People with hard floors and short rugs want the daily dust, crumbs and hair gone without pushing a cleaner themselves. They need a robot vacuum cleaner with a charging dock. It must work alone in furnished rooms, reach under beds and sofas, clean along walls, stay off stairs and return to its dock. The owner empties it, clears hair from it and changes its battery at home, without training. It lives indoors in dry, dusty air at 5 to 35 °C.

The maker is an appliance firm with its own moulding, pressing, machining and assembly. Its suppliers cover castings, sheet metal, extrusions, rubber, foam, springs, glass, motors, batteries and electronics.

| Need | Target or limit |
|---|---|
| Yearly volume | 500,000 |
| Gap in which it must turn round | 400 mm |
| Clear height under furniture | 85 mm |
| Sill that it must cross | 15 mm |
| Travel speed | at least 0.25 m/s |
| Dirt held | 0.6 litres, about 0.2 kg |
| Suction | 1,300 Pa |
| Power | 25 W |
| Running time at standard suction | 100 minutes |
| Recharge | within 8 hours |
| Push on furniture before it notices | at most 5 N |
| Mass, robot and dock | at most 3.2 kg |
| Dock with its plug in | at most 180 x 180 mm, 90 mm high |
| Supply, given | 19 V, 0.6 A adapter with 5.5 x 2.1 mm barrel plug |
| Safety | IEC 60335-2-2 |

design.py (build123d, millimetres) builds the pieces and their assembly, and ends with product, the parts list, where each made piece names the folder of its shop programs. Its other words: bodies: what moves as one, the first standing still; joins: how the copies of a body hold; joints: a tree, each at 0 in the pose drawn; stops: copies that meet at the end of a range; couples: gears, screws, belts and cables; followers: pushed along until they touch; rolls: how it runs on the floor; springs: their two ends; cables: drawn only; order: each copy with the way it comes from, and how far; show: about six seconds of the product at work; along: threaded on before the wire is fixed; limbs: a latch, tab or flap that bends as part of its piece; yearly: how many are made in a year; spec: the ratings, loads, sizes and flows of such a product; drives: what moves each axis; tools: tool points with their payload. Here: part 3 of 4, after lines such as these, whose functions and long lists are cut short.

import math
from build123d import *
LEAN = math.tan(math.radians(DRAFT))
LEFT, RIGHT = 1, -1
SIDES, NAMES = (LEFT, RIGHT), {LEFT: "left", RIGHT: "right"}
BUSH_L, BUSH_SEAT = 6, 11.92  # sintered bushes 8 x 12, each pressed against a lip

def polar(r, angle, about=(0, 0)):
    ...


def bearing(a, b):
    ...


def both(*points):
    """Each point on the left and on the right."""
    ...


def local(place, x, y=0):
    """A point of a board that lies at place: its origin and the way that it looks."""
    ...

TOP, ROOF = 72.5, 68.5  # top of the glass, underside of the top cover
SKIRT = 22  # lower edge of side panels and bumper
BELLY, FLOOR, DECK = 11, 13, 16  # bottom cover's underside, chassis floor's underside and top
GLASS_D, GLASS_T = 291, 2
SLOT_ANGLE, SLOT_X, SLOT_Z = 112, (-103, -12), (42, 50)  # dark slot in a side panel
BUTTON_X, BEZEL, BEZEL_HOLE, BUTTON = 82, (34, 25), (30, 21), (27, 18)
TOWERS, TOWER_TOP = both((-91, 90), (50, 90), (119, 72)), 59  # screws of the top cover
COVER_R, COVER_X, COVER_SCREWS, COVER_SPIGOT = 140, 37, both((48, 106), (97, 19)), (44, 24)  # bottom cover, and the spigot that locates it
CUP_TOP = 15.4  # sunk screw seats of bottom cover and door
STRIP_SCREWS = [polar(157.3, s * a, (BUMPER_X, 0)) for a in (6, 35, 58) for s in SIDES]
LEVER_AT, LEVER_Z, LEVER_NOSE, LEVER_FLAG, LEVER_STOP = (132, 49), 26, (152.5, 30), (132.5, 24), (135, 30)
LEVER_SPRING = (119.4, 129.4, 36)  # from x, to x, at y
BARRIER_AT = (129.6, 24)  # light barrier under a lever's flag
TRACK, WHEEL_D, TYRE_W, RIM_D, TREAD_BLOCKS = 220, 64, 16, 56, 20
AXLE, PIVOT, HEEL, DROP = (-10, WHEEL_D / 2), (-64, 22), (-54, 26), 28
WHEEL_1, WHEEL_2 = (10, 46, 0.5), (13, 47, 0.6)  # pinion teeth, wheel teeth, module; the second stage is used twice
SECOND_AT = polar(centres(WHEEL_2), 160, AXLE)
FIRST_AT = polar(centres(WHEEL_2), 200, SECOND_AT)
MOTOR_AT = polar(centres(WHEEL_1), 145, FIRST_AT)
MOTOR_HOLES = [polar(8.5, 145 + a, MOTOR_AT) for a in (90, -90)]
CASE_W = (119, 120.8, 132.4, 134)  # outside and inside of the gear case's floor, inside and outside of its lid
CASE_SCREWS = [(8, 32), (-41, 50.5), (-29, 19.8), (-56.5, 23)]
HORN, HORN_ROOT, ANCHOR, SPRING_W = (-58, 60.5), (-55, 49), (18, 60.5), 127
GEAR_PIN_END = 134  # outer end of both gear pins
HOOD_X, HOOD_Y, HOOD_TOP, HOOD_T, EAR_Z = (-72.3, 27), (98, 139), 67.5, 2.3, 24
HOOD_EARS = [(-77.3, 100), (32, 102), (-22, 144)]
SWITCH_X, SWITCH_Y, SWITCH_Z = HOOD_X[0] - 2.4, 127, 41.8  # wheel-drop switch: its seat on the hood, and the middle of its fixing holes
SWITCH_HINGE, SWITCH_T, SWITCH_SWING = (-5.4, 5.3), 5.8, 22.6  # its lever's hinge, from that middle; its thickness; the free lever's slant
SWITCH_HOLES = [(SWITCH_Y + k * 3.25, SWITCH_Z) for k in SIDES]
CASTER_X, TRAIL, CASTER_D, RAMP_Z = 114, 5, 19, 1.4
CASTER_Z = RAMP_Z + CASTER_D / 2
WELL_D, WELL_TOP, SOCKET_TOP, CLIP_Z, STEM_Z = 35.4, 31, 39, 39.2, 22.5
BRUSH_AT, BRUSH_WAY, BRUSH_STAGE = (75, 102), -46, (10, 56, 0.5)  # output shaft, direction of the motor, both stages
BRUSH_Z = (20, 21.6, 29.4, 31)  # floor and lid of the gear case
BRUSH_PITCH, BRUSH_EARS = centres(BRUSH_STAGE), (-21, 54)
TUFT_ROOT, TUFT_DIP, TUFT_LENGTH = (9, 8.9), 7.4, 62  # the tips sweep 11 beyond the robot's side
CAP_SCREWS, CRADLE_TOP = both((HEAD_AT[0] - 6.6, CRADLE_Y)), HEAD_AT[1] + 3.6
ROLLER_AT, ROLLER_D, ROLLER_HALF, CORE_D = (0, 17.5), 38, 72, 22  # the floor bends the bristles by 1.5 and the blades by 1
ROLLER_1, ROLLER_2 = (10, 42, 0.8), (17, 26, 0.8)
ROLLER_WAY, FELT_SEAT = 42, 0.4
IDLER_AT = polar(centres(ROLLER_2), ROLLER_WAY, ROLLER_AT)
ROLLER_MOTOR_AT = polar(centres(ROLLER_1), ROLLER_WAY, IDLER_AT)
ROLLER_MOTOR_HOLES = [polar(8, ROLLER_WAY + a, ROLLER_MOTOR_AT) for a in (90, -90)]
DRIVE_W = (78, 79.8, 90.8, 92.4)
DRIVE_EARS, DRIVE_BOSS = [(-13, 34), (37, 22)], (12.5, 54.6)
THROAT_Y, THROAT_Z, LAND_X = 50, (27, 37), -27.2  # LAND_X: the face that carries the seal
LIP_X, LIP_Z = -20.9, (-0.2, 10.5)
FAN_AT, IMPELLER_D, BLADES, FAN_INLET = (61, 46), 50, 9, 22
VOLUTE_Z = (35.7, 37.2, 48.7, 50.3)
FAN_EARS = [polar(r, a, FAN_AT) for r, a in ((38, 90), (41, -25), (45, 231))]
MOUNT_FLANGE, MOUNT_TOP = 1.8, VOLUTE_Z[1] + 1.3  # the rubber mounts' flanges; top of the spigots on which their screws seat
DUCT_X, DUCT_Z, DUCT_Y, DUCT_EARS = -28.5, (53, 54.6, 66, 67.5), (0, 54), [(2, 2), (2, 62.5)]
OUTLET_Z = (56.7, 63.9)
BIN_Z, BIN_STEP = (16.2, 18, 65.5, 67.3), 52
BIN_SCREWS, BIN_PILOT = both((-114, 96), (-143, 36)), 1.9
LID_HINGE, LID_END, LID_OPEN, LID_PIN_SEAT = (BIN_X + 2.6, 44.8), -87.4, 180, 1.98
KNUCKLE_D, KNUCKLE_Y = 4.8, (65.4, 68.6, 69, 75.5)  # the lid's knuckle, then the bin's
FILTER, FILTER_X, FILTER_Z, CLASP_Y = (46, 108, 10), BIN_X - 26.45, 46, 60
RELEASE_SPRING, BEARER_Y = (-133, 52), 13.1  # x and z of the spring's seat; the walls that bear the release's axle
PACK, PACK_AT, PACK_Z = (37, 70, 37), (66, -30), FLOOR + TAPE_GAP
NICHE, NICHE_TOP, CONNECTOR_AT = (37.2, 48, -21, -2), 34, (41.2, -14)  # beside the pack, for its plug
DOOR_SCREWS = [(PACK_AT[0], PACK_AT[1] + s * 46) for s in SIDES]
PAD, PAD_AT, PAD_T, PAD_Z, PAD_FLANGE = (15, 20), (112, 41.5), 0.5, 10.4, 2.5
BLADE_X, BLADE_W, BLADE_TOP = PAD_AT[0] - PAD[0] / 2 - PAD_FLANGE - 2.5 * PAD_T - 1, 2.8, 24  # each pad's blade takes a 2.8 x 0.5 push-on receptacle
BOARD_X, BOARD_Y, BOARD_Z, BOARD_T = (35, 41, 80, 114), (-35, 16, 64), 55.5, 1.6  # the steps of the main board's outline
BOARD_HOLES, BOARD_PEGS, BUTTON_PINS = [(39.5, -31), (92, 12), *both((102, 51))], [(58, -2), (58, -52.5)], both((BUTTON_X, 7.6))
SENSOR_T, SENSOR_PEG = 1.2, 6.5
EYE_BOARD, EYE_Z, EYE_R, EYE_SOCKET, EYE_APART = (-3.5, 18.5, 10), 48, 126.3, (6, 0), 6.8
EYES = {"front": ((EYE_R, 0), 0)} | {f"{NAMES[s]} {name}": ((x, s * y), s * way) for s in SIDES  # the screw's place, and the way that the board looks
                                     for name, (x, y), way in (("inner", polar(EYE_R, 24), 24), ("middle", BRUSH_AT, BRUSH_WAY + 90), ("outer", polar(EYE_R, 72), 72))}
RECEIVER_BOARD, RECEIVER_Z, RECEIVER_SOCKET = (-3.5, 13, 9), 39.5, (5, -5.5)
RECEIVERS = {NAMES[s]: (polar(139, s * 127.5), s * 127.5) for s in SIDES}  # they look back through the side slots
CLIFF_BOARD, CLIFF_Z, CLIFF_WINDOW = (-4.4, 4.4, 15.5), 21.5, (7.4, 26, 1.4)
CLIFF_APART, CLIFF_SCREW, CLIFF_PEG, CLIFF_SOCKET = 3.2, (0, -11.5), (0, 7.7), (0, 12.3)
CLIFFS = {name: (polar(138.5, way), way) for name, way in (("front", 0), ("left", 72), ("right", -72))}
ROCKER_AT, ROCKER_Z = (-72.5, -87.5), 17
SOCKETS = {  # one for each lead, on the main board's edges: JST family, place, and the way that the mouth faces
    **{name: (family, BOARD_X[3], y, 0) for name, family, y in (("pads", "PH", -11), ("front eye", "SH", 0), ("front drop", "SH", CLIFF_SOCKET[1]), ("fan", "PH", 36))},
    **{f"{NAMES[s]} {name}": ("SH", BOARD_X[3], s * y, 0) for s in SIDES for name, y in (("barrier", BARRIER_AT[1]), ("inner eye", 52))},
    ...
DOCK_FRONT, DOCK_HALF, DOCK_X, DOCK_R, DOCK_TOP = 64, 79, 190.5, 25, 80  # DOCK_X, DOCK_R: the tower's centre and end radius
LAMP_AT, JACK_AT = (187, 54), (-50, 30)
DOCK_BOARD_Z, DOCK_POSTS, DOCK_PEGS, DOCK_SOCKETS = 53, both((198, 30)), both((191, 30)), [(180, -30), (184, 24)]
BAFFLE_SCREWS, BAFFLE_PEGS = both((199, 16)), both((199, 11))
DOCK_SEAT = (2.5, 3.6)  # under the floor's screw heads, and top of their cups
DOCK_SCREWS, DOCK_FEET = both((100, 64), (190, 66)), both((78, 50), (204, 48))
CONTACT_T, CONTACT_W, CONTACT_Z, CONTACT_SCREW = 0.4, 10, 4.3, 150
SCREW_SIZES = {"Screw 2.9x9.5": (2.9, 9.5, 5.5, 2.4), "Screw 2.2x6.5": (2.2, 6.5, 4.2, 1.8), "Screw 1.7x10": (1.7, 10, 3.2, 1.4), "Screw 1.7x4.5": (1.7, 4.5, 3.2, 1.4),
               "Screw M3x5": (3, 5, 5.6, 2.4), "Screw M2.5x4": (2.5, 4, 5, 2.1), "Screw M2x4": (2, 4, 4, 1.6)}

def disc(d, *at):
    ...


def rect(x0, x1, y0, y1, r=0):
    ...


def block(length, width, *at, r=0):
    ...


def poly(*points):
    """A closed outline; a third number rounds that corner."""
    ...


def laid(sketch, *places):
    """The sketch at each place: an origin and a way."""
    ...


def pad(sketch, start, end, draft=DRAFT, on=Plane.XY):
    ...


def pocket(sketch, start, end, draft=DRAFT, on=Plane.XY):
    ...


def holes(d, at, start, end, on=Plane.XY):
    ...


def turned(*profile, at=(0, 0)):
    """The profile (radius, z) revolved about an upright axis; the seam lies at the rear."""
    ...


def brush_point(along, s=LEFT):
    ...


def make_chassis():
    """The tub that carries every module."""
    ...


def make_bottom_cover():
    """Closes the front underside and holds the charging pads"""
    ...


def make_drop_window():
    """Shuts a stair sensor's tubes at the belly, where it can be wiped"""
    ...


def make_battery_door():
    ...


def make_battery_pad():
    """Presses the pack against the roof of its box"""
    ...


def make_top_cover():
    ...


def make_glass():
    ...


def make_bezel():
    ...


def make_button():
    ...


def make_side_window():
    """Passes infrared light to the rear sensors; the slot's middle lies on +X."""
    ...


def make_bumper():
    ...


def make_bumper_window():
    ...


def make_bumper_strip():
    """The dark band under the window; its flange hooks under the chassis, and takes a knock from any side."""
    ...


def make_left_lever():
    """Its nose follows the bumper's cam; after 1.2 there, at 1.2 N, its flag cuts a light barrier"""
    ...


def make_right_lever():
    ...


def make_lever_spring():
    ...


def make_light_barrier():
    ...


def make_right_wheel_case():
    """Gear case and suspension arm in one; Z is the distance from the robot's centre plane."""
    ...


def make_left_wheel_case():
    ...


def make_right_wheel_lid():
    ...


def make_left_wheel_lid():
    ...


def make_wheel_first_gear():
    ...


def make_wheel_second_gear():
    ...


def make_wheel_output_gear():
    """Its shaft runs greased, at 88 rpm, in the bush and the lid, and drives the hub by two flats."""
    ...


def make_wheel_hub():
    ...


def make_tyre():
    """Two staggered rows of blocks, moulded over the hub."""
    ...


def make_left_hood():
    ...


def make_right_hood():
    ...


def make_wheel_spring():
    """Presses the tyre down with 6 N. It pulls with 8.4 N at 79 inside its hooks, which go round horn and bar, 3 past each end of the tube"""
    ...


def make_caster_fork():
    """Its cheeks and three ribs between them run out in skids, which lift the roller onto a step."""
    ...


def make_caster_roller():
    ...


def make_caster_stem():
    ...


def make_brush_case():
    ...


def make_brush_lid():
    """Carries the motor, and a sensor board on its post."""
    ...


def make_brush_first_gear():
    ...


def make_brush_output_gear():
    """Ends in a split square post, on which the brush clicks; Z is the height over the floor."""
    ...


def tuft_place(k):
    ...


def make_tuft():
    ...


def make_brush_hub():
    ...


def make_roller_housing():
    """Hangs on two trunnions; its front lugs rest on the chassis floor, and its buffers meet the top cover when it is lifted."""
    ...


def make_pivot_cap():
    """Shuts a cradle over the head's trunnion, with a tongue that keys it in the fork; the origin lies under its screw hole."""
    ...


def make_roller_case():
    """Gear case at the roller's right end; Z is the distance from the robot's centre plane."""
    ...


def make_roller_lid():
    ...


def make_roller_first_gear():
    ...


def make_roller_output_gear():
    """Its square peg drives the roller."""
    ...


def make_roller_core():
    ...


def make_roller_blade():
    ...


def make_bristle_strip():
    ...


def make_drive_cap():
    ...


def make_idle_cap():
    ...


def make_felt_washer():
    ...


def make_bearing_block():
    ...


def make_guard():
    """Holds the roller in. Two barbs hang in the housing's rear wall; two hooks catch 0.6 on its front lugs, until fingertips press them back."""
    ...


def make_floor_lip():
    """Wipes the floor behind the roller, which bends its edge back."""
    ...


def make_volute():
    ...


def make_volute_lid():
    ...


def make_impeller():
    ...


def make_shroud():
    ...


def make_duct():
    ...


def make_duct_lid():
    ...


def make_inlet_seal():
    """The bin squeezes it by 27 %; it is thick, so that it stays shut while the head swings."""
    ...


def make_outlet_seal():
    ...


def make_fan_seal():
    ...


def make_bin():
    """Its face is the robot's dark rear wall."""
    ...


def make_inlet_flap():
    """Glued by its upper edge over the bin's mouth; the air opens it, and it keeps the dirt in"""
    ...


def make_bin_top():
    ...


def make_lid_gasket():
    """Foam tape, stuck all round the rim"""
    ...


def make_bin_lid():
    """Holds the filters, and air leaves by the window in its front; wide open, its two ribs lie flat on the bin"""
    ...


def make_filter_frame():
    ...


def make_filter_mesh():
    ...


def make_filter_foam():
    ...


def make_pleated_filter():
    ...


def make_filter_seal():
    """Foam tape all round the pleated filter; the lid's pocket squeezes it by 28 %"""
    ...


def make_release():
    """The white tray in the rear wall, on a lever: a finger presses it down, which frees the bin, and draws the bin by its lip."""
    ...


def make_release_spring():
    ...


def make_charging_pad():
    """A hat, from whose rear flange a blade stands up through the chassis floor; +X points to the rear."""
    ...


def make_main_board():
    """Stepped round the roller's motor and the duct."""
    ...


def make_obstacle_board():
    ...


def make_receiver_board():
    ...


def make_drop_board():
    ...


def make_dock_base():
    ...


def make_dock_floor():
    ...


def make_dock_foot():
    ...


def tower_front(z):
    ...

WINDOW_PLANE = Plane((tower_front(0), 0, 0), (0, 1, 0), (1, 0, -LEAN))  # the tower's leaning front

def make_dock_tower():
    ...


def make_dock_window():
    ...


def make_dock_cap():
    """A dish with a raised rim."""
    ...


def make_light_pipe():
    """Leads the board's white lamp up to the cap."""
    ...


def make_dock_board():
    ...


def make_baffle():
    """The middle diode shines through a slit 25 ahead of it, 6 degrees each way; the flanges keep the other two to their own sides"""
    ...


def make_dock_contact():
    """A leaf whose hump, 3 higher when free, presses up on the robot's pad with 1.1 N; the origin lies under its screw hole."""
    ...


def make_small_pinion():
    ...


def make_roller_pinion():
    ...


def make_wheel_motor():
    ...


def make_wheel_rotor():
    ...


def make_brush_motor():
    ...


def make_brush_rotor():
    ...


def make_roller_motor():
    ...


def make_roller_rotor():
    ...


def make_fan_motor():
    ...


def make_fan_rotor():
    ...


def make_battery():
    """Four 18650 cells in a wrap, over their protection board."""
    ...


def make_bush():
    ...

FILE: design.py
def make_pin(d, length):
    with BuildPart() as p:
        pad(disc(d), 0, length, 0)
        chamfer(p.edges().filter_by(GeomType.CIRCLE), d / 10)
    return p.part


def make_screw(name):
    d, length, head, high = SCREW_SIZES[name]
    tip = (d / 2 - 0.3, 0.3) if " M" in name else (d / 10, 0.8 * d)
    with BuildPart() as p:
        add(turned((0, -length), (tip[0], -length), (d / 2, tip[1] - length), (d / 2, 0), (head / 2, 0), (head / 2, high / 2), (head * 0.31, high), (0, high)))
        pocket(block(head / 2, head / 8) + block(head / 8, head / 2), high, high * 0.4)
    return p.part


def make_washer():
    with BuildPart() as p:
        pad(disc(7) - disc(3.2), 0, 0.5)
    return p.part


def make_e_clip():
    with BuildPart() as p:
        pad(disc(7) - disc(3.2) - rect(0, 4, -1.35, 1.35), 0, 0.6)
    return p.part


def make_grommet():
    under, over = -1.5 - MOUNT_FLANGE, MOUNT_FLANGE
    with BuildPart() as p:
        add(turned((2.5, under), (6, under, 0.7), (6, -1.5), (4, -1.5), (4, 0), (6, 0), (6, over, 0.7), (2.5, over)))
    return p.part


def make_battery_connector():
    """Socket and plug, drawn mated; the socket's flange lies under z = 0."""
    with BuildPart() as p:
        pad(block(5.6, 10), 0, 8, 0)
        pad(block(6.8, 13), 0, -1.2)
        pad(poly((-4.9, 1.8), (-5.6, 1.85), (-4.9, 5.5), (4.9, 5.5), (5.6, 1.85), (4.9, 1.8)), -1.5, 1.5, 0, Plane.YZ)  # snap wedges
        pad(block(4.4, 8.6, r=0.5), -1.2, -6.5, 0)
    return p.part


def make_drop_switch():
    """Lies on its side; its lever is at +Y."""
    with BuildPart() as p:
        pad(rect(-6.4, 6.4, -1.5, 5, 0.4) + disc(1.4, SWITCH_HINGE), 0, SWITCH_T, 0)
        pad(block(0.5, 3.5, (-5.08, -3.25), (0, -3.25), (5.08, -3.25)), 2.3, 3.5)
        holes(2, [(-3.25, 0), (3.25, 0)], 0, SWITCH_T)
        holes(1.6, [SWITCH_HINGE], 1.2, 4.6)
        holes(0.7, [SWITCH_HINGE], 0, SWITCH_T)
    return p.part


def make_drop_switch_lever():
    """Free at 9.6 from the holes, it switches at 8 +-0.6 and may go to 5.8; the dropped arm's tail presses it to 6.1."""
    with BuildPart() as p:
        pad(disc(1.2, SWITCH_HINGE) + laid(rect(0, 10.8, -0.15, 0.15), (SWITCH_HINGE, SWITCH_SWING)), 1.3, 4.5, 0)
        pad(disc(0.6, SWITCH_HINGE), 0.2, 5.6, 0)
    return p.part


def make_tact_switch():
    with BuildPart() as p:
        pad(block(6, 6), 0, 3.5, 0)
        holes(3.7, [(0, 0)], 2.45, 3.5)
        pad(block(0.5, 0.7, *both((-3.2, 2.25), (3.2, 2.25))), 1.3, -3.5, 0)
    return p.part


def make_tact_plunger():
    with BuildPart() as p:
        pad(disc(3.5), 2.7, 5)
    return p.part


def make_main_switch():
    with BuildPart() as p:
        pad(block(21, 15, r=1), 0, 2)
        pad(block(18.9, 12.8), 0, -12, 0)
        pad(poly((-9.3, -2), (-10.1, -2.4), (-9.3, -8), (9.3, -8), (10.1, -2.4), (9.3, -2)), -2.5, 2.5, 0, Plane.XZ)  # snap wedges
        pad(block(0.8, 4.8, (0, 0), (-7, 0)), -12, -19, 0)
        pocket(block(15.4, 10.2), 2, -7, 0)
        holes(1.6, [(0, 1)], -5.9, 5.9, Plane.XZ)
    return p.part


def make_main_rocker():
    with BuildPart() as p:
        pad(disc(15, (0, 1)) & poly((-8, -3), (8, -1.5), (8, 2.3), (0, 2.3), (-8, 5.5)), -4.9, 4.9, 0, Plane.XZ)
        pad(disc(1.5, (0, 1)), -5.8, 5.8, 0, Plane.XZ)
    return p.part


def make_jack():
    """Takes a 5.5 x 2.1 barrel plug."""
    with BuildPart() as p:
        add(turned((0, -13), (3.25, -13), (3.25, -8), (4, -8), (4, 0), (5, 0), (5, 2), (2.75, 2), (2.75, -7.5), (0, -7.5)))
    return p.part


def make_jack_nut():
    with BuildPart() as p:
        pad(poly(*[polar(7.5, 60 * k) for k in range(6)]) - disc(8), 0, 4, 0)
        add(turned((0, 0), (6.5, 0), (7.6, 0.88), (7.6, 3.12), (6.5, 4), (0, 4)), mode=Mode.INTERSECT)
    return p.part


def make_plug():
    """The adapter's right-angle 5.5 x 2.1 plug; its cord leaves toward -Y."""
    with BuildPart() as p:
        pad(disc(5.5), 0, -9, 0)
        pad(disc(9), 0, 9, 0)
        fillet(p.edges().group_by(Axis.Z)[-1], 2)
        pad(disc(6.4, (0, 4.6)), 0, 16, 4, Plane.XZ)
    return p.part


# ---------------------------------------------------------------- where the copies stand
UP, DOWN, AHEAD, BEHIND = (0, 0, 1), (0, 0, -1), (1, 0, 0), (-1, 0, 0)


def side(s, at=(0, 0), w=0, turn=0):
    """Z points outward on side s, w from the centre plane; at and turn are seen from the right."""
    x, z = polar(1, turn)
    return Plane((at[0], s * w, at[1]), (x, 0, z), (0, s, 0)).location


def upright(at, z, turn=0, way=1):
    return Plane((*at, z), (*polar(1, turn), 0), (0, 0, way)).location


def rearward(x, y, z, lean=0):
    return Plane((x, y, z), (0, 1, 0), (-1, 0, lean)).location


def meshed(turn, stage, wheel_at, pinion_at):
    """How far a pinion is turned so that it meshes with its wheel."""
    line = bearing(wheel_at, pinion_at)
    return line + 180 + (180 - (turn - line) * stage[1]) / stage[0]


SECOND_TURN = meshed(0, WHEEL_2, AXLE, SECOND_AT)
FIRST_TURN = meshed(SECOND_TURN, WHEEL_2, SECOND_AT, FIRST_AT)
IDLER_TURN = meshed(0, ROLLER_2, ROLLER_AT, IDLER_AT)
BRUSH_TURN = bearing((0, 0), BRUSH_AT) + 60

BRUSH_FIRST_TURN = meshed(BRUSH_TURN, BRUSH_STAGE, BRUSH_AT, brush_point(BRUSH_PITCH))
BRUSH_PINION_TURN = meshed(BRUSH_FIRST_TURN, BRUSH_STAGE, brush_point(BRUSH_PITCH), brush_point(2 * BRUSH_PITCH))
DOCK_BACK = Plane((2 * DOCK_X - tower_front(JACK_AT[1]), *JACK_AT), (0, 1, 0), (1, 0, LEAN)).location


def from_above(at, z):
    return [upright(p, z) for p in at]


def from_below(at, z):
    return [upright(p, z, way=-1) for p in at]


BIG, SMALL, SLIM, SHORT = "Screw 2.9x9.5", "Screw 2.2x6.5", "Screw 1.7x10", "Screw 1.7x4.5"
SCREWS = {  # what they hold: their size and places
    "top cover": (BIG, from_below(TOWERS, TOWER_TOP - 2)),
    "hoods": (BIG, from_above(both(*HOOD_EARS), EAR_Z + 2)),
    "brush cases": (BIG, from_above([brush_point(x, s) for x in BRUSH_EARS for s in SIDES], BRUSH_Z[3])),
    "levers": (BIG, from_above(both(LEVER_AT), LEVER_Z + 3.7)),
    "pivot caps": (BIG, from_above(CAP_SCREWS, CRADLE_TOP + 2)),
    "roller case": (BIG, [side(RIGHT, at, DRIVE_W[3]) for at in DRIVE_EARS]),
    "fan": (BIG, from_above(FAN_EARS, MOUNT_TOP + 0.5)),
    "duct": (BIG, from_below(DUCT_EARS, DUCT_Z[0])),
    "main board": (BIG, from_above(BOARD_HOLES, BOARD_Z + BOARD_T)),
    "dock cap": (BIG, from_below(DOCK_POSTS, DOCK_BOARD_Z - 1.8)),
    **{f"{NAMES[s]} wheel": (BIG, [side(-s, AXLE, 6 - TRACK / 2)]) for s in SIDES},
    **{f"{NAMES[s]} wheel lid": (SMALL, [side(s, at, CASE_W[3]) for at in CASE_SCREWS]) for s in SIDES},
    "roller lid": (SMALL, [side(RIGHT, DRIVE_BOSS, DRIVE_W[3])]),
    "drop boards": (SMALL, from_above([local(place, *CLIFF_SCREW) for place in CLIFFS.values()], CLIFF_Z + SENSOR_T)),
    "obstacle boards": (SMALL, from_above([at for at, _ in EYES.values()], EYE_Z + SENSOR_T)),
    "receiver boards": (SMALL, from_above([at for at, _ in RECEIVERS.values()], RECEIVER_Z + SENSOR_T)),
    "bumper": (SMALL, from_below(STRIP_SCREWS, SKIRT - 2)),
    "bottom cover": (SMALL, from_below(COVER_SCREWS, CUP_TOP - 1.6)),
    "door": (SMALL, from_below(DOOR_SCREWS, CUP_TOP - 1.6)),
    "bin top": (SMALL, from_above(BIN_SCREWS, BIN_Z[2] - 0.6)),
    "baffle": (SMALL, from_below(BAFFLE_SCREWS, DOCK_BOARD_Z)),
    **{f"{NAMES[s]} drop switch": (SLIM, [rearward(SWITCH_X - SWITCH_T, s * y, z) for y, z in SWITCH_HOLES]) for s in SIDES},
    "dock floor": (SHORT, from_below(DOCK_SCREWS, DOCK_SEAT[0])),
    "dock contacts": (SHORT, from_below(both((CONTACT_SCREW, PAD_AT[1])), CONTACT_Z)),
    **{f"{NAMES[s]} wheel motor": ("Screw M3x5", [side(s, at, CASE_W[1]) for at in MOTOR_HOLES]) for s in SIDES},
    **{f"{NAMES[s]} brush motor": ("Screw M2x4", from_below([polar(8, s * BRUSH_WAY + a, brush_point(2 * BRUSH_PITCH, s)) for a in (90, -90)], BRUSH_Z[2])) for s in SIDES},
    "roller motor": ("Screw M2.5x4", [side(RIGHT, at, DRIVE_W[1] - 0.4) for at in ROLLER_MOTOR_HOLES]),
    "fan motor": ("Screw M2.5x4", from_above([polar(8, a, FAN_AT) for a in (90, -90)], VOLUTE_Z[1])),
}


def screw_places(size):
    return [(job, at) for job, (its, places) in SCREWS.items() if its == size for at in places]


def screws(job):
    size = SCREWS[job][0]
    return [f"{size}-{k}" for k, (its, _) in enumerate(screw_places(size), 1) if its == job]


def copies(piece, places):
    return [at * piece for at in places]


def screw_copies(size):
    return copies(make_screw(size), [at for _, at in screw_places(size)])


if __name__ == "__main__":
    here = Location()
    wheels = [side(s, AXLE, TRACK / 2) for s in SIDES]
    wheel_motors = [side(s, MOTOR_AT, CASE_W[0], bearing(FIRST_AT, MOTOR_AT)) for s in SIDES]
    gear_w = CASE_W[1] + 0.2
    switches = [Plane((SWITCH_X - (1 + s) * SWITCH_T / 2, s * SWITCH_Y, SWITCH_Z), (0, -s, 0), (s, 0, 0)).location for s in SIDES]
    brush_boxes = [upright(brush_point(0, s), 0, s * BRUSH_WAY) for s in SIDES]
    brushes = [upright(brush_point(0, s), 0, s * BRUSH_TURN) for s in SIDES]
    brush_motors = [upright(brush_point(2 * BRUSH_PITCH, s), BRUSH_Z[3], s * BRUSH_WAY + 180, -1) for s in SIDES]
    roller = side(LEFT, ROLLER_AT)
    roller_motor = side(RIGHT, ROLLER_MOTOR_AT, DRIVE_W[0], ROLLER_WAY)
    fan_motor = upright(FAN_AT, VOLUTE_Z[0])
    impeller = upright(FAN_AT, VOLUTE_Z[1] + 2.6)
    start_switch = Pos(BUTTON_X, 0, BOARD_Z + BOARD_T)
    main_switch = upright(ROCKER_AT, ROCKER_Z, way=-1)
    assembly = Compound(children=[
        here * make_chassis(),  # Chassis-1
        here * make_bottom_cover(),  # Bottom cover-1
        here * make_battery_door(),  # Battery door-1
        here * make_top_cover(),  # Top cover-1
        Pos(0, 0, TOP - GLASS_T) * make_glass(),  # Glass-1
        Pos(BUTTON_X, 0, TOP) * make_bezel(),  # Bezel-1
        Pos(BUTTON_X, 0, TOP) * make_button(),  # Button-1
        *copies(make_side_window(), [Rot(0, 0, s * SLOT_ANGLE) for s in SIDES]),  # Side window
        here * make_bumper(),  # Bumper-1
        here * make_bumper_window(),  # Bumper window-1
        here * make_bumper_strip(),  # Bumper strip-1
        upright(LEVER_AT, LEVER_Z) * make_left_lever(),  # Left lever-1
        upright(both(LEVER_AT)[1], LEVER_Z) * make_right_lever(),  # Right lever-1
        *copies(make_lever_spring(), [Pos(LEVER_SPRING[0], s * LEVER_SPRING[2], LEVER_Z + 1.5) * Rot(0, 90, 0) for s in SIDES]),  # Lever spring
        *copies(make_washer(), from_above(both(LEVER_AT), LEVER_Z + 3.2) + from_above(FAN_EARS, MOUNT_TOP)),  # Washer
        *copies(make_light_barrier(), [upright(at, DECK, 90) for at in both(BARRIER_AT)]),  # Light barrier
        here * make_left_hood(),  # Left hood-1
        here * make_right_hood(),  # Right hood-1
        side(LEFT) * make_left_wheel_case(),  # Left wheel case-1
        side(RIGHT) * make_right_wheel_case(),  # Right wheel case-1
        side(LEFT) * make_left_wheel_lid(),  # Left wheel lid-1
        side(RIGHT) * make_right_wheel_lid(),  # Right wheel lid-1
        *copies(make_wheel_motor(), wheel_motors),  # Wheel motor
        *copies(make_wheel_rotor(), wheel_motors),  # Wheel rotor
        *copies(make_small_pinion(), [side(s, MOTOR_AT, gear_w + 1.8, meshed(FIRST_TURN, WHEEL_1, FIRST_AT, MOTOR_AT)) for s in SIDES]
                + [upright(brush_point(2 * BRUSH_PITCH, s), BRUSH_Z[2] - 4.7, s * BRUSH_PINION_TURN) for s in SIDES]),  # Small pinion
        *copies(make_wheel_first_gear(), [side(s, FIRST_AT, gear_w, FIRST_TURN) for s in SIDES]),  # Wheel first gear
        *copies(make_wheel_second_gear(), [side(s, SECOND_AT, gear_w, SECOND_TURN) for s in SIDES]),  # Wheel second gear
        *copies(make_wheel_output_gear(), [side(s, AXLE, gear_w) for s in SIDES]),  # Wheel output gear
        *copies(make_pin(2, 14), [side(s, FIRST_AT, GEAR_PIN_END - 14) for s in SIDES]),  # First gear pin
        *copies(make_pin(2, 16), [side(s, SECOND_AT, GEAR_PIN_END - 16) for s in SIDES]),  # Second gear pin
        *copies(make_bush(), [side(s, AXLE, CASE_W[1] - BUSH_L) for s in SIDES] + from_above(both(BRUSH_AT), BRUSH_Z[1] - BUSH_L) + [side(RIGHT, ROLLER_AT, DRIVE_W[1] - BUSH_L)]),  # Output bush
        *copies(make_wheel_hub(), wheels),  # Wheel hub
        *copies(make_tyre(), wheels),  # Tyre
        *copies(make_pin(3, 40), [side(s, PIVOT, HOOD_Y[0] + 0.5) for s in SIDES]),  # Pivot pin
        *copies(make_wheel_spring(), [Pos(HORN[0] + 1.5, s * SPRING_W, HORN[1]) * Rot(0, 90, 0) for s in SIDES]),  # Wheel spring
        *copies(make_drop_switch(), switches),  # Drop switch
        *copies(make_drop_switch_lever(), switches),  # Drop switch lever
        Pos(CASTER_X, 0, 0) * make_caster_fork(),  # Caster fork-1
        Pos(CASTER_X, 0, STEM_Z) * make_caster_stem(),  # Caster stem-1
        Pos(CASTER_X, 0, CLIP_Z + 0.05) * make_e_clip(),  # E-clip-1
        side(LEFT, (CASTER_X - TRAIL, CASTER_Z)) * make_caster_roller(),  # Caster roller-1
        side(LEFT, (CASTER_X - TRAIL, CASTER_Z), -10) * make_pin(2, 20),  # Caster axle-1
        *copies(make_brush_case(), brush_boxes),  # Brush case
        *copies(make_brush_lid(), brush_boxes),  # Brush lid
        *copies(make_brush_motor(), brush_motors),  # Brush motor
        *copies(make_brush_rotor(), brush_motors),  # Brush rotor
        *copies(make_brush_first_gear(), [upright(brush_point(BRUSH_PITCH, s), BRUSH_Z[1] + 0.1, s * BRUSH_FIRST_TURN) for s in SIDES]),  # Brush first gear
        *copies(make_pin(2, 12), from_above([brush_point(BRUSH_PITCH, s) for s in SIDES], BRUSH_Z[0] - 1)),  # Brush gear pin
        *copies(make_brush_output_gear(), brushes),  # Brush output gear
        *copies(make_brush_hub(), brushes),  # Brush hub
        *copies(make_tuft(), [at * tuft_place(k) for at in brushes for k in range(3)]),  # Tuft
        here * make_roller_housing(),  # Roller housing-1
        *copies(make_pivot_cap(), from_above(CAP_SCREWS, CRADLE_TOP)),  # Pivot cap
        side(RIGHT) * make_roller_case(),  # Roller case-1
        side(RIGHT) * make_roller_lid(),  # Roller lid-1
        roller_motor * make_roller_motor(),  # Roller motor-1
        roller_motor * make_roller_rotor(),  # Roller rotor-1
        side(RIGHT, ROLLER_MOTOR_AT, DRIVE_W[1] + 5.1, meshed(IDLER_TURN, ROLLER_1, IDLER_AT, ROLLER_MOTOR_AT)) * make_roller_pinion(),  # Roller pinion-1
        side(RIGHT, IDLER_AT, DRIVE_W[1] + 0.2, IDLER_TURN) * make_roller_first_gear(),  # Roller first gear-1
        side(RIGHT, ROLLER_AT, DRIVE_W[1] + 0.1) * make_roller_output_gear(),  # Roller output gear-1
        side(RIGHT, IDLER_AT, DRIVE_W[0]) * make_pin(3, 16),  # Roller gear pin-1
        side(LEFT, ROLLER_AT, ROLLER_HALF - 4.8) * make_pin(3, 16),  # Roller end pin-1
        roller * make_roller_core(),  # Roller core-1
        *copies(make_roller_blade(), [roller * Rot(0, 0, 120 * k) for k in range(3)]),  # Roller blade
        *copies(make_bristle_strip(), [roller * Rot(0, 0, 60 + 120 * k) for k in range(3)]),  # Bristle strip
        side(RIGHT, ROLLER_AT, ROLLER_HALF) * make_drive_cap(),  # Drive cap-1
        side(LEFT, ROLLER_AT, ROLLER_HALF) * make_idle_cap(),  # Idle cap-1
        *copies(make_felt_washer(), [side(s, ROLLER_AT, ROLLER_HALF - FELT_SEAT) for s in SIDES]),  # Felt washer
        side(LEFT, ROLLER_AT, ROLLER_HALF + 1.4) * make_bearing_block(),  # Bearing block-1
        here * make_guard(),  # Guard-1
        rearward(LIP_X - 0.007, 0, sum(LIP_Z) / 2, -0.1 / 7) * make_floor_lip(),  # Floor lip-1
        upright(FAN_AT, 0) * make_volute(),  # Volute-1
        upright(FAN_AT, 0) * make_volute_lid(),  # Volute lid-1
        fan_motor * make_fan_motor(),  # Fan motor-1
        fan_motor * make_fan_rotor(),  # Fan rotor-1
        impeller * make_impeller(),  # Impeller-1
        impeller * Pos(0, 0, 7.2) * make_shroud(),  # Shroud-1
        *copies(make_grommet(), from_above(FAN_EARS, VOLUTE_Z[1])),  # Fan mount
        upright(FAN_AT, VOLUTE_Z[3]) * make_fan_seal(),  # Fan seal-1
        here * make_duct(),  # Duct-1
        here * make_duct_lid(),  # Duct lid-1
        rearward(LAND_X, 0, sum(THROAT_Z) / 2) * make_inlet_seal(),  # Inlet seal-1
        rearward(DUCT_X, sum(DUCT_Y) / 2, sum(OUTLET_Z) / 2) * make_outlet_seal(),  # Outlet seal-1
        here * make_bin(),  # Bin-1
        here * make_bin_top(),  # Bin top-1
        here * make_bin_lid(),  # Bin lid-1
        *copies(make_pin(2, 10), [side(s, LID_HINGE, KNUCKLE_Y[3] - 10) for s in SIDES]),  # Lid pin
        here * make_lid_gasket(),  # Lid gasket-1
        here * make_inlet_flap(),  # Inlet flap-1
        here * make_filter_frame(),  # Filter frame-1
        Pos(FILTER_X, 0, FILTER_Z - 3) * make_filter_mesh(),  # Filter mesh-1
        Pos(FILTER_X, 0, FILTER_Z - 2.5) * make_filter_foam(),  # Filter foam-1
        Pos(FILTER_X, 0, FILTER_Z) * make_pleated_filter(),  # Pleated filter-1
        Pos(FILTER_X, 0, FILTER_Z) * make_filter_seal(),  # Filter seal-1
        here * make_release(),  # Release-1
        upright((RELEASE_SPRING[0], 0), RELEASE_SPRING[1]) * make_release_spring(),  # Release spring-1
        upright(PACK_AT, PACK_Z) * make_battery(),  # Battery-1
        upright(PACK_AT, FLOOR) * make_battery_pad(),  # Battery pad-1
        upright(CONNECTOR_AT, NICHE_TOP) * make_battery_connector(),  # Battery connector-1
        *copies(make_charging_pad(), [upright(at, PAD_Z, 180) for at in both(PAD_AT)]),  # Charging pad
        main_switch * make_main_switch(),  # Main switch-1
        main_switch * make_main_rocker(),  # Main rocker-1
        Pos(0, 0, BOARD_Z) * make_main_board(),  # Main board-1
        start_switch * make_tact_switch(),  # Start switch-1
        start_switch * make_tact_plunger(),  # Start plunger-1
        *copies(make_obstacle_board(), [upright(at, EYE_Z, way) for at, way in EYES.values()]),  # Obstacle board
        *copies(make_receiver_board(), [upright(at, RECEIVER_Z, way) for at, way in RECEIVERS.values()]),  # Receiver board
        *copies(make_drop_board(), [upright(at, CLIFF_Z, way) for at, way in CLIFFS.values()]),  # Drop board
        *copies(make_drop_window(), [upright(at, FLOOR, way, -1) for at, way in CLIFFS.values()]),  # Drop window
        here * make_dock_base(),  # Dock base-1
        here * make_dock_floor(),  # Dock floor-1
        *copies(make_dock_foot(), from_above(DOCK_FEET, 0)),  # Dock foot
        here * make_dock_tower(),  # Dock tower-1
        WINDOW_PLANE.location * make_dock_window(),  # Dock window-1
        here * make_dock_cap(),  # Dock cap-1
        upright(LAMP_AT, DOCK_TOP - 6.8) * make_light_pipe(),  # Light pipe-1
        Pos(0, 0, DOCK_BOARD_Z) * make_dock_board(),  # Dock board-1
        Pos(0, 0, DOCK_BOARD_Z + BOARD_T) * make_baffle(),  # Baffle-1
        *copies(make_dock_contact(), [upright(at, CONTACT_Z, 180) for at in both((CONTACT_SCREW, PAD_AT[1]))]),  # Dock contact
        DOCK_BACK * make_jack(),  # Jack-1
        DOCK_BACK * Pos(0, 0, -6) * make_jack_nut(),  # Jack nut-1
        DOCK_BACK * Pos(0, 0, 2) * make_plug(),  # Plug-1
        *screw_copies(BIG),  # Screw 2.9x9.5
        *screw_copies(SMALL),  # Screw 2.2x6.5
        *screw_copies(SLIM),  # Screw 1.7x10
        *screw_copies(SHORT),  # Screw 1.7x4.5
        *screw_copies("Screw M3x5"),  # Screw M3x5
        *screw_copies("Screw M2.5x4"),  # Screw M2.5x4
        *screw_copies("Screw M2x4"),  # Screw M2x4
    ])


# ---------------------------------------------------------------- the product
def made(material, finish, *names, **more):
    return {name: {"folder": name.lower().replace(" ", "_"), "material": material, "finish": finish, **more} for name in names}


def bought(what, material, finish, grams, **more):
    return {"bought": what, "material": material, "finish": finish, "grams": grams, **more}


def motor(name, what, grams, rotor_grams, apart, thread, pitch):
    tapped = [{"male": False, "d": thread, "pitch": pitch, "from": [0, s * apart / 2, 0], "to": [0, s * apart / 2, -4]} for s in SIDES]
    return {f"{name} motor": bought(what, "steel", "zinc steel", grams, threads=tapped), f"{name} rotor": bought(what, "steel", "steel", rotor_grams)}


def all_of(name, count):
    return [f"{name}-{k}" for k in range(1, count + 1)]


def put(what, way=None, travel=70, **more):
    return {"put": [what] if isinstance(what, str) else what, **({"from": list(way), "travel": travel} if way else {}), **more}


def hinge(name, on, at, axis, **more):
    return {"name": name, "type": "hinge", "on": on, "moves": name, "at": list(at), "axis": list(axis), **more}


def slide(name, on, at, axis, travel, **more):
    return {"name": name, "type": "slide", "on": on, "moves": name, "at": list(at), "axis": list(axis), "range": [0, travel], **more}


def geared(pinion_joint, wheel_joint, stage, pinion_copy, wheel_copy):
    return {"follows": pinion_joint, "drive": wheel_joint, "ratio": -stage[1] / stage[0], "between": [pinion_copy, wheel_copy]}


ACROSS = (0, 1, 0)
bodies, joints, joins, couples, drives, stops, followers, springs, modules = {"chassis": []}, [], [], [], [], [], [], [], []
for k, s in enumerate(SIDES, 1):
    n, N, outward, inward = NAMES[s], NAMES[s].title(), (0, s, 0), (0, -s, 0)
    case, lid, hood, lever = (f"{N} {what}-1" for what in ("wheel case", "wheel lid", "hood", "lever"))
    pins, tufts = [f"First gear pin-{k}", f"Second gear pin-{k}"], [f"Tuft-{3 * k - j}" for j in (2, 1, 0)]
    pinion_1, pinion_2 = f"Small pinion-{k}", f"Small pinion-{k + 2}"
    first, second, output, hub, tyre, bush = (f"{what}-{k}" for what in ("Wheel first gear", "Wheel second gear", "Wheel output gear", "Wheel hub", "Tyre", "Output bush"))
    brush_first, brush_output, brush_hub = (f"Brush {what}-{k}" for what in ("first gear", "output gear", "hub"))
    bodies |= {f"{n} arm": [case, lid, f"Wheel motor-{k}", bush, *pins, *screws(f"{n} wheel lid"), *screws(f"{n} wheel motor")],
               f"{n} wheel": [hub, tyre, output, *screws(f"{n} wheel")], f"{n} second gear": [second], f"{n} first gear": [first], f"{n} wheel rotor": [f"Wheel rotor-{k}", pinion_1],
               f"{n} brush": [brush_output, brush_hub, *tufts], f"{n} brush gear": [brush_first], f"{n} brush rotor": [f"Brush rotor-{k}", pinion_2], f"{n} lever": [lever],
               f"{n} switch": [f"Drop switch lever-{k}"]}
    joints += [hinge(f"{n} arm", "chassis", (PIVOT[0], s * CASE_W[0], PIVOT[1]), ACROSS, range=[0, DROP], lifted=True, holds_by="load"),
               hinge(f"{n} wheel", f"{n} arm", (AXLE[0], s * TRACK / 2, AXLE[1]), ACROSS),
               *(hinge(f"{n} {what}", f"{n} arm", (at[0], s * SPRING_W, at[1]), ACROSS) for what, at in (("second gear", SECOND_AT), ("first gear", FIRST_AT), ("wheel rotor", MOTOR_AT))),
               *(hinge(f"{n} {what}", "chassis", (*brush_point(j * BRUSH_PITCH, s), BRUSH_Z[1]), (0, 0, -s)) for j, what in enumerate(("brush", "brush gear", "brush rotor"))),
               hinge(f"{n} lever", "chassis", (LEVER_AT[0], s * LEVER_AT[1], LEVER_Z), (0, 0, -s), range=[-1, 8.5]),
               hinge(f"{n} switch", "chassis", (SWITCH_X - SWITCH_T / 2, s * (SWITCH_Y - SWITCH_HINGE[0]), SWITCH_Z - SWITCH_HINGE[1]), (-s, 0, 0), range=[0, SWITCH_SWING - 2])]
    joins += [[pinion_1, f"Wheel rotor-{k}", "press"], [pinion_2, f"Brush rotor-{k}", "press"], [bush, case, "press"], [tyre, hub, "overmould"],
              [f"Pivot pin-{k}", hood, "press"], [f"Output bush-{k + 2}", f"Brush case-{k}", "press"],
              [brush_hub, brush_output, "snap"], *([brush_hub, tuft, "overmould"] for tuft in tufts), [f"Side window-{k}", "Top cover-1", "glue"], [f"Lid pin-{k}", "Bin-1", "press"]]
    couples += [geared(f"{n} second gear", f"{n} wheel", WHEEL_2, second, output), geared(f"{n} first gear", f"{n} second gear", WHEEL_2, first, second),
                geared(f"{n} wheel rotor", f"{n} first gear", WHEEL_1, pinion_1, first),
                geared(f"{n} brush gear", f"{n} brush", BRUSH_STAGE, brush_first, brush_output), geared(f"{n} brush rotor", f"{n} brush gear", BRUSH_STAGE, pinion_2, brush_first)]
    drives += [{"joint": f"{n} wheel", "by": [f"Wheel motor-{k}", f"Wheel rotor-{k}"], "rated": 0.11, "peak": 0.6, "speed": 530},  # 2.5 mN m at 5,300 rpm, 13 at 0.8 A; 60:1
               {"joint": f"{n} brush", "by": [f"Brush motor-{k}", f"Brush rotor-{k}"], "rated": 0.03, "peak": 0.14, "speed": 960}]  # 1.2 mN m at 5,000 rpm, 31:1
    stops += [{"joint": f"{n} arm", "at": at, "between": [case, hood]} for at in (0, DROP)] + [{"joint": f"{n} lever", "at": -1, "between": [lever, "Chassis-1"]}]
    followers += [{"joint": f"{n} lever", "between": [lever, "Bumper-1"], "toward": -1}, {"joint": f"{n} switch", "between": [f"Drop switch lever-{k}", case], "toward": -1}]
    springs += [{"copy": f"Wheel spring-{k}", "from": [f"{n} arm", [HORN[0] + 1.5, s * SPRING_W, HORN[1]]], "to": ["chassis", [ANCHOR[0] - 1.5, s * SPRING_W, ANCHOR[1]]]},
                {"copy": f"Lever spring-{k}", "from": ["chassis", [LEVER_SPRING[0], s * LEVER_SPRING[2], LEVER_Z + 1.5]], "to": [f"{n} lever", [LEVER_SPRING[1], s * LEVER_SPRING[2], LEVER_Z + 1.5]]}]
    modules += [
        {"group": f"{n} tyred wheel", "steps": [put(hub), put(tyre, in_place="poured")]},
        {"group": f"{n} wheel module", "steps": [
            put(case), put(bush, outward), put(pins, outward), put([f"Wheel motor-{k}", f"Wheel rotor-{k}"], inward), put(screws(f"{n} wheel motor"), outward), put(pinion_1, outward),
            put(first, outward), put(output, outward), put(second, outward), put(lid, outward), put(screws(f"{n} wheel lid"), outward), put(f"@{n} tyred wheel", inward), put(screws(f"{n} wheel"), inward),
            put(hood, (-math.sin(math.radians(DROP)), 0, math.cos(math.radians(DROP))), 90, turn={"at": [PIVOT[0], 0, PIVOT[1]], "axis": [0, -1, 0], "angle": DROP}),
            put(f"Pivot pin-{k}", outward), put(f"Wheel spring-{k}", UP, 20),
            put([f"Drop switch-{k}", f"Drop switch lever-{k}"], BEHIND), put(screws(f"{n} drop switch"), BEHIND)]},
        {"group": f"{n} brush drive", "steps": [put(f"Brush lid-{k}"), put([f"Brush motor-{k}", f"Brush rotor-{k}"], UP), put(screws(f"{n} brush motor"), DOWN), put(pinion_2, DOWN)]},
        {"group": f"{n} brush gearbox", "steps": [put(f"Brush case-{k}"), put([f"Brush gear pin-{k}", f"Output bush-{k + 2}"], UP), put(brush_output, UP), put(brush_first, UP), put(f"@{n} brush drive", UP)]},
        {"group": f"{n} side brush", "steps": [put(brush_hub), *(put(tuft, (*polar(1, s * BRUSH_TURN + 120 * j), -math.tan(math.radians(TUFT_DIP))), 20) for j, tuft in enumerate(tufts))]}]

BLADE_COPIES, BRISTLE_COPIES = all_of("Roller blade", 3), all_of("Bristle strip", 3)
DOCK = ["Dock base-1", "Dock floor-1", "Dock tower-1", "Dock window-1", "Dock cap-1", "Light pipe-1", "Dock board-1", "Baffle-1", "Jack-1", "Jack nut-1", "Plug-1",
        *all_of("Dock foot", 4), *all_of("Dock contact", 2), *screws("dock cap"), *screws("baffle"), *screws("dock floor"), *screws("dock contacts")]
TO_LEFT, TO_RIGHT = (0, 1, 0), (0, -1, 0)
MICROSWITCH = "long-stroke lever microswitch 12.8 x 5.8, 30 V 1 A, solder pins, operating position 8 +-0.6, 1.6 of overtravel at least"
TACT, ROCKER = "tactile switch 6 x 6 x 5, through-hole, 1.6 N", "rectangular rocker switch 21 x 15, cut-out 19.2 x 13, 1-pole, 10 A"
BACK_OFF = 200


def lead(d, colour, *corners, on="chassis", ends_on=None, riding=2, bend=3.5):
    """A wire along straight runs, each corner rounded to a radius of bend diameters; its last points may ride on another body."""
    corners = [Vector(corner) for corner in corners]
    ways = [(b - a).normalized() for a, b in zip(corners, corners[1:])]
    points = [(corners[0], ways[0])]
    for corner, before, after in zip(corners[1:], ways, ways[1:]):
        half = math.radians(before.get_angle(after)) / 2
        back, inward = bend * d * math.tan(half), (after - before).normalized() * bend * d * (1 / math.cos(half) - 1)
        points += [(corner - before * back, before), *[(corner + inward, (before + after).normalized())] * (half > 0.4), (corner + after * back, after)]
    points.append((corners[-1], ways[-1]))
    riders = [on] * (len(points) - riding) + [ends_on or on] * riding
    return {"d": d, "finish": f"{colour} rubber", "through": [[body, [round(v, 2) for v in at], [round(v, 3) for v in way]] for body, (at, way) in zip(riders, points)]}


def bundle(cores, *corners, **more):
    """Thin wires side by side round one way: plus, minus and signals."""
    middle = lead(CORE_WIRE, "", *corners, bend=4.6, **more)["through"]
    across, wires = Vector(middle[0][2]).cross(Vector(1, 2, 3)), [[] for _ in range(cores)]
    for body, at, way in middle:
        across = (across - Vector(way) * across.dot(Vector(way))).normalized()
        for k, wire in enumerate(wires):
            u, v = polar(CORE_WIRE / 2 / math.sin(math.pi / cores), 360 * k / cores)
            wire.append([body, [round(c, 2) for c in Vector(at) + across * u + Vector(way).cross(across) * v], way])
    return [{"d": CORE_WIRE, "finish": f"{colour} rubber", "through": wire} for colour, wire in zip(("orange", "brown", "white", "yellow", "blue"), wires)]

def plugged(name, shift=0, out=6):
    """Where a wire ends in a socket of the main board, and a point straight ahead of its mouth."""
    family, x, y, way = SOCKETS[name]
    z = BOARD_Z + BOARD_T + MOUTH[family]
    if family.startswith("upright"):
        return (x, y, z), (x, y, z + out)
    return (*local(((x, y), way), -7 if family == "VH" else -2.5, shift), z), (*local(((x, y), way), out, shift), z)


def dropped(at, z, onto):
    """A lead's last corner, and its end in the upright socket below."""
    return (*at, z), (*at, onto)


def round_the_case(s, z):
    """The lane between the brush head's drive and the wheel's hood."""
    return (43.2, s * 80, z), (43.2, s * 96.2, z), (-8, s * 96.2, z)


def wheel_way(s, shift, rise):
    """From a wheel's socket to the lane between its hood and the bin: round the brush head's drive on the right, under the duct on the left."""
    if s == RIGHT:
        return (*plugged("right wheel", shift), *round_the_case(s, 60.5 + rise))
    return (*plugged("left wheel", shift, 10), (13, 3 - shift, 48 + rise), (13, 76, 48 + rise), (0, 88, 60.5 + rise))


# Supply and leads
# Rails: pack 14.4 V (16.8 V full), 5.5 A with every drive at its limit, through an 8 A connector, 10 A sockets, a slow 8 A fuse and the 10 A rocker, which cuts all drives;
#   3.3 V, 0.3 A from a step-down converter that pack and dock each feed through a diode; dock 19 V, 0.6 A through jack, resettable fuse, contacts and pads; 5 V, 50 mA for the beacon.
# Charger: a CN3704 that needs no controller: a trickle into a flat or cut-off pack, 0.5 A, then 16.8 V until the current has tapered; the thermistor stops it.
# Charging pads: a pair on the outer contacts of a 3-way plug, which no side brush's 2-way socket takes.
# Wheel motors: a DRV8871 bridge each, limited to 0.8 A; five cores each carry motor and Hall encoder, and the drop switch's pair fills the 7-way plug.
# Side brush motors (0.4 A) and roller motor (cut off at 2 A): a low-side switch, a shunt and a pair each.
#   The left brush motor has red on the tab that turns it clockwise from above, the right one on the other tab, so that both brushes sweep inward.
# Fan: its own driver, on four cores with supply (1.1 A), speed command and speed signal.
# Obstacle boards (five cores), drop boards (four), receiver boards and light barriers (three): a plug each, and inputs of their own on the controller. There are no brakes.
# Pack: plus, minus and thermistor; its leads are 60 long and fold into the niche, but are drawn short
CORE_WIRE, THIN, THICK, HEAVY = 0.8, 1.1, 1.3, 1.6  # wires of AWG 28, 26, 22 and 20
MOUTH = {"SH": 1.6, "PH": 2.6, "XH": 3.2, "VH": 4.7, "upright SH": 4.3}  # height of the sockets' mouths over the board
POLES = ((1, "red"), (-1, "black"))
PACK_LEADS = [(k, colour, CONNECTOR_AT[1] - 3 * k) for k, colour in (*POLES, (0, "white"))]
ROLLER_TABS = [polar(10, ROLLER_WAY + k * 90, ROLLER_MOTOR_AT) for k, _ in POLES]
BRUSH_RUNS = {LEFT: ((6, 1), (6, 1)), RIGHT: ((6, 5), (14, 1))}  # how far red and black run out of the socket, and how high they rise: on the right red crosses over black
FAN_LEAD_Z, EYE_PLUG, LOW_RUN, HIGH_RUN = VOLUTE_Z[0] - 15.2, EYE_Z + SENSOR_T + 4.5, BOARD_Z + BOARD_T + MOUTH["SH"], 65.7
CABLES = [
    *(lead(HEAVY, colour, *plugged("battery", 3.96 * k, 7), (BOARD_X[0] - 7, y, NICHE_TOP + 14.5), *dropped((CONNECTOR_AT[0], y), NICHE_TOP + 14.5, NICHE_TOP + 8)) for k, colour, y in PACK_LEADS),
    *(lead(HEAVY, colour, (CONNECTOR_AT[0], y, NICHE_TOP - 6.5), (CONNECTOR_AT[0], y, NICHE_TOP - 12.5), (PACK_AT[0] - PACK[0] / 2 + 0.5, y, NICHE_TOP - 12.5)) for _, colour, y in PACK_LEADS),
    *(lead(HEAVY, "red", *plugged("rocker", 1.98 * k, 10 + k), *round_the_case(RIGHT, 56.5 - k), (-30, -89, 56.5 - k), *dropped((x, ROCKER_AT[1]), 56.5 - k, ROCKER_Z + 19))
      for k, x in ((1, ROCKER_AT[0]), (-1, ROCKER_AT[0] - 7))),
    # the roller motor's pair loops back toward the head's pivot, where it bends least
    *(lead(THICK, colour, *plugged("roller", 1.25 * k, 42), (-7, -26 - 2 * k, 49 + k), (15, -26 - 2 * k, 49 + k), (x, -28.5, z), (x, -35.3, z), ends_on="head", riding=6)
      for (k, colour), (x, z) in zip(POLES, ROLLER_TABS)),
    lead(THIN, "red", *plugged("pads", -2), (120, -13, 46), *dropped((BLADE_X, -PAD_AT[1]), 46, BLADE_TOP)),
    lead(THIN, "black", *plugged("pads", 2), (120, -9, 46), (107, -4, 46), (107, 35, 46), *dropped((BLADE_X, PAD_AT[1]), 46, BLADE_TOP)),
    *bundle(4, *plugged("fan"), (120, 36, 42), *dropped((98, 46.5), 42, FAN_LEAD_Z), (FAN_AT[0] + 18.5, FAN_AT[1], FAN_LEAD_Z)),
    *bundle(5, plugged("front eye")[0], *dropped(local(EYES["front"], *EYE_SOCKET), LOW_RUN, EYE_PLUG)),
    *bundle(4, plugged("front drop")[0], *dropped(local(CLIFFS["front"], *CLIFF_SOCKET), LOW_RUN, CLIFF_Z + SENSOR_T + MOUTH["upright SH"])),
    *(lead(THICK, colour, (DOCK_X + 11.6, JACK_AT[0] - k, JACK_AT[1]), (DOCK_SOCKETS[0][0], JACK_AT[0] - k, JACK_AT[1]), (DOCK_SOCKETS[0][0], DOCK_SOCKETS[0][1] - k, 35),
           (DOCK_SOCKETS[0][0], DOCK_SOCKETS[0][1] - k, DOCK_BOARD_Z - 5.7), on="dock") for k, colour in POLES),
    *(lead(THICK, colour, (DOCK_SOCKETS[1][0], DOCK_SOCKETS[1][1] - k, DOCK_BOARD_Z - 5.7), (DOCK_SOCKETS[1][0], DOCK_SOCKETS[1][1] - k, 38), (DOCK_X - 10, -k, 24), (DOCK_X - 10, -k, 6),
           (162, -k * PAD_AT[1], CONTACT_Z), (CONTACT_SCREW + 4, -k * PAD_AT[1], CONTACT_Z + 0.2), on="dock") for k, colour in POLES),
    # the adapter's cord lies on the floor
    lead(3, "black", (221.7, JACK_AT[0], 14), (221.7, JACK_AT[0], 1.5), (240, 120, 1.5), (240, 190, 1.5), (170, 206, 1.5), (198, 286, 1.5), (194, 335, 1.5), (215, 343, 1.5), on="dock", bend=4)]
for k, s in enumerate(SIDES, 1):
    n = NAMES[s]
    socket = polar(9.5, bearing(FIRST_AT, MOTOR_AT), MOTOR_AT)
    entry = [polar(along, bearing(FIRST_AT, MOTOR_AT) - 90, socket) for along in (19, 4.5)]
    tabs = [polar(4, s * (BRUSH_WAY + pole * 90), brush_point(2 * BRUSH_PITCH - 12, s)) for pole, _ in POLES]
    eye = {name: local(EYES[f"{n} {name}"], *EYE_SOCKET) for name in ("inner", "middle", "outer")}
    CABLES += [
        *bundle(5, *wheel_way(s, -2, 0), *((x, s * 84.4, z) for x, z in entry), ends_on=f"{n} arm", riding=4),
        *(lead(CORE_WIRE, "green", *wheel_way(s, 5 + j, 2.6 + 0.6 * j), (-28, s * 92, z), (SWITCH_X - SWITCH_T / 2, s * 92, z), *dropped((SWITCH_X - SWITCH_T / 2, s * y), z, SWITCH_Z + 5))
          for j, y, z in ((1, SWITCH_Y + 5.08, 63.7), (-1, SWITCH_Y, 62.5))),
        *(lead(THIN, colour, *plugged(f"{n} brush", -pole, out), *dropped(tab, LOW_RUN + rise, BRUSH_Z[3] + 22)) for (pole, colour), tab, (out, rise) in zip(POLES, tabs, BRUSH_RUNS[s])),
        *bundle(3, *plugged(f"{n} barrier"), (BOARD_X[3] + 6, s * BARRIER_AT[1], 21), (BARRIER_AT[0] - 3.2, s * BARRIER_AT[1], 21)),
        *bundle(5, plugged(f"{n} inner eye")[0], *dropped(eye["inner"], LOW_RUN, EYE_PLUG)),
        *bundle(5, *plugged(f"{n} middle eye"), (100, s * 95, LOW_RUN + 2), *dropped(eye["middle"], LOW_RUN + 2, EYE_PLUG)),
        *bundle(5, *plugged(f"{n} outer eye"), *dropped(eye["outer"], LOW_RUN + 2, EYE_PLUG)),
        *bundle(4, *plugged(f"{n} drop", 0, 4), (68, s * 88, HIGH_RUN - 1), *dropped(local(CLIFFS[n], *CLIFF_SOCKET), HIGH_RUN - 1, CLIFF_Z + SENSOR_T + MOUTH["upright SH"])),
        *bundle(3, *plugged(f"{n} receiver", out=4.3), (72, s * 68, HIGH_RUN), *round_the_case(s, HIGH_RUN), (-74, s * 95, HIGH_RUN),
                *dropped(local(RECEIVERS[n], *RECEIVER_SOCKET), HIGH_RUN, RECEIVER_Z + SENSOR_T + MOUTH["upright SH"]))]

product = {
    "name": "Robot vacuum cleaner with charging dock",
    "yearly": 500000,
    "pieces": {
        **made("ABS", "#f4f4f4 plastic", "Top cover", "Bumper", "Release"),
        **made("ABS", "#3a3a42 plastic", "Bumper strip", "Bin top", "Bin lid"),
        **made("ABS", "black plastic", "Chassis", "Bottom cover", "Battery door", "Left hood", "Right hood", "Left wheel case", "Right wheel case",
               "Wheel hub", "Brush case", "Roller housing", "Roller case", "Roller lid", "Roller core", "Drive cap", "Idle cap", "Volute", "Volute lid", "Duct", "Duct lid",
               "Impeller", "Shroud", "Filter frame", "Dock floor", "Baffle", "Left wheel lid", "Right wheel lid", "Brush lid", "Pivot cap"),
        **made("ABS", "#1f1f1d plastic", "Dock base", "Dock cap"),
        **made("ABS", "#0c0c0c plastic", "Dock tower"),
        **made("ABS", "#2f55c8 plastic", "Brush hub", "Guard"),
        **made("ABS", "chrome", "Bezel"),
        **made("PC", "#b9aeb0 plastic", "Button"),
        **made("PC", "#1c1210 plastic", "Side window", "Bumper window", "Dock window", "Drop window"),
        **made("ABS", "#34343c plastic", "Bin"),
        **made("PC", "white plastic", "Light pipe"),
        **made("acetal (POM)", "white plastic", "Wheel first gear", "Wheel output gear", "Brush first gear", "Brush output gear", "Roller first gear", "Roller output gear",
               "Bearing block"),
        **made("acetal (POM)", "black plastic", "Left lever", "Right lever"),  # carbon black, so that their flags stop infrared light
        **made("PA6", "#e6dfc8 plastic", "Wheel second gear"),  # turns on a pin, which its swelling doesn't grip
        **made("acetal (POM)", "black plastic", "Caster fork", "Caster roller"),
        **made("TPE", "#6d6d6d rubber", "Tyre", "Roller blade"),
        **made("rubber EPDM", "black rubber", "Floor lip", "Inlet flap", "Dock foot"),
        **made("foam", "#303030 rubber", "Fan seal", "Inlet seal", "Outlet seal", "Filter foam", "Battery pad"),
        **made("felt", "#d8d8d0 felt", "Felt washer"),
        **made("fabric", "#c8c8c8 fabric", "Filter mesh"),
        **made("brass C360", "brass", "Small pinion", "Roller pinion"),
        **made("cold-heading steel C10C", "zinc steel", "Caster stem"),
        **made("spring steel", "steel", "Wheel spring", "Lever spring", "Release spring"),
        **made("steel DC01", "nickel", "Charging pad"),
        **made("phosphor bronze", "nickel", "Dock contact", flexible=True),
        **made("FR4", "green", "Main board", "Obstacle board", "Receiver board", "Drop board", "Dock board"),
        "Glass": bought("tempered glass disc 291 x 2, pierced, white on its back", "glass", "#f2f2f4 paint", 330),
        **motor("Wheel", "brushed DC motor 370, 12 V 2.5 W, 6000 rpm, with Hall encoder and knurled shaft", 57, 4, 17, 3, 0.5),
        **motor("Brush", "brushed DC motor 500, 12 V 1.2 W, 5600 rpm, with knurled shaft", 45, 0.6, 16, 2, 0.4),
        **motor("Roller", "brushed DC motor 385, 12 V 8 W, 9500 rpm, with knurled shaft", 76, 1.6, 16, 2.5, 0.45),
        **motor("Fan", "brushless DC motor 28 mm, 14.4 V 15 W, 17000 rpm, with driver, ball bearings and knurled shaft", 52, 0.9, 16, 2.5, 0.45),
        "Battery": bought("lithium-ion battery pack 14.4 V 2600 mAh, 4 x 18650, with protection board and thermistor", "lithium-ion cells", "#a6d86a plastic", 190),
        "Battery connector": bought("keyed 3-pole panel socket with its plug, 3 mm pitch, 8 A", "pa66", "white plastic", 1.2),
        "Lid gasket": bought("self-adhesive foam sealing tape 2 x 2, 460 long", "foam", "#303030 rubber", 0.3),
        "Filter seal": bought("self-adhesive foam sealing tape 6 x 2, 320 long", "foam", "#303030 rubber", 0.4),
        "Output bush": bought("sintered bronze bush 8 x 12 x 6", "sintered bronze SINT-A50, oil-soaked", "bronze", 2.5),
        "Tuft": bought("nylon bristle tuft 62 mm", "nylon bristles", "#55585a plastic", 0.4, flexible=True),
        "Bristle strip": bought("nylon strip brush 140 x 12 on a T foot", "nylon bristles", "#2f55c8 plastic", 2.5, flexible=True),
        "Pleated filter": bought("pleated HEPA filter 108 x 46 x 10", "paper", "white paper", 9),
        "Fan mount": bought("rubber grommet for an 8 mm hole, 8 x 5, 1.5 mm panel", "rubber", "black rubber", 0.5, flexible=True),
        "Light barrier": bought("slotted photo-interrupter 5 mm with leads, 3.3 V 10 mA", "pc", "black plastic", 0.8),
        "Drop switch": bought(MICROSWITCH, "pbt", "black plastic", 0.5),
        "Drop switch lever": bought(MICROSWITCH, "stainless steel 301", "stainless steel", 0.1),
        "Start switch": bought(TACT, "pa6", "black plastic", 0.25),
        "Start plunger": bought(TACT, "pom", "grey plastic", 0.03),
        "Main switch": bought(ROCKER, "pa66", "black plastic", 3.2),
        "Main rocker": bought(ROCKER, "pa66", "black plastic", 1),
        "Jack": {"bought": "JACK 5.5x2.1", "finish": "black plastic"},
        "Jack nut": {"bought": "ISO4035 M8x1"},
        "Plug": bought("right-angle DC plug 5.5 x 2.1 on the cord of a 19 V 0.6 A adapter", "pvc", "black plastic", 4),
        "Washer": {"bought": "ISO7089 M3"},
        "E-clip": {"bought": "DIN6799 3.2"},
        **{name: {"bought": f"ISO2338 {size}"} for name, size in (("First gear pin", "2x14"), ("Second gear pin", "2x16"), ("Brush gear pin", "2x12"), ("Roller gear pin", "3x16"))},
        **{name: bought(f"hinge pin {size}, knurled at one end", "stainless steel 303", "stainless steel", grams)
           for name, size, grams in (("Pivot pin", "3 x 40", 2.2), ("Caster axle", "2 x 20", 0.5), ("Roller end pin", "3 x 16", 0.9), ("Lid pin", "2 x 10", 0.25))},
        **{name: {"bought": name.replace("Screw", "ISO7045" if " M" in name else "TAPPING")} for name in SCREW_SIZES},
    },
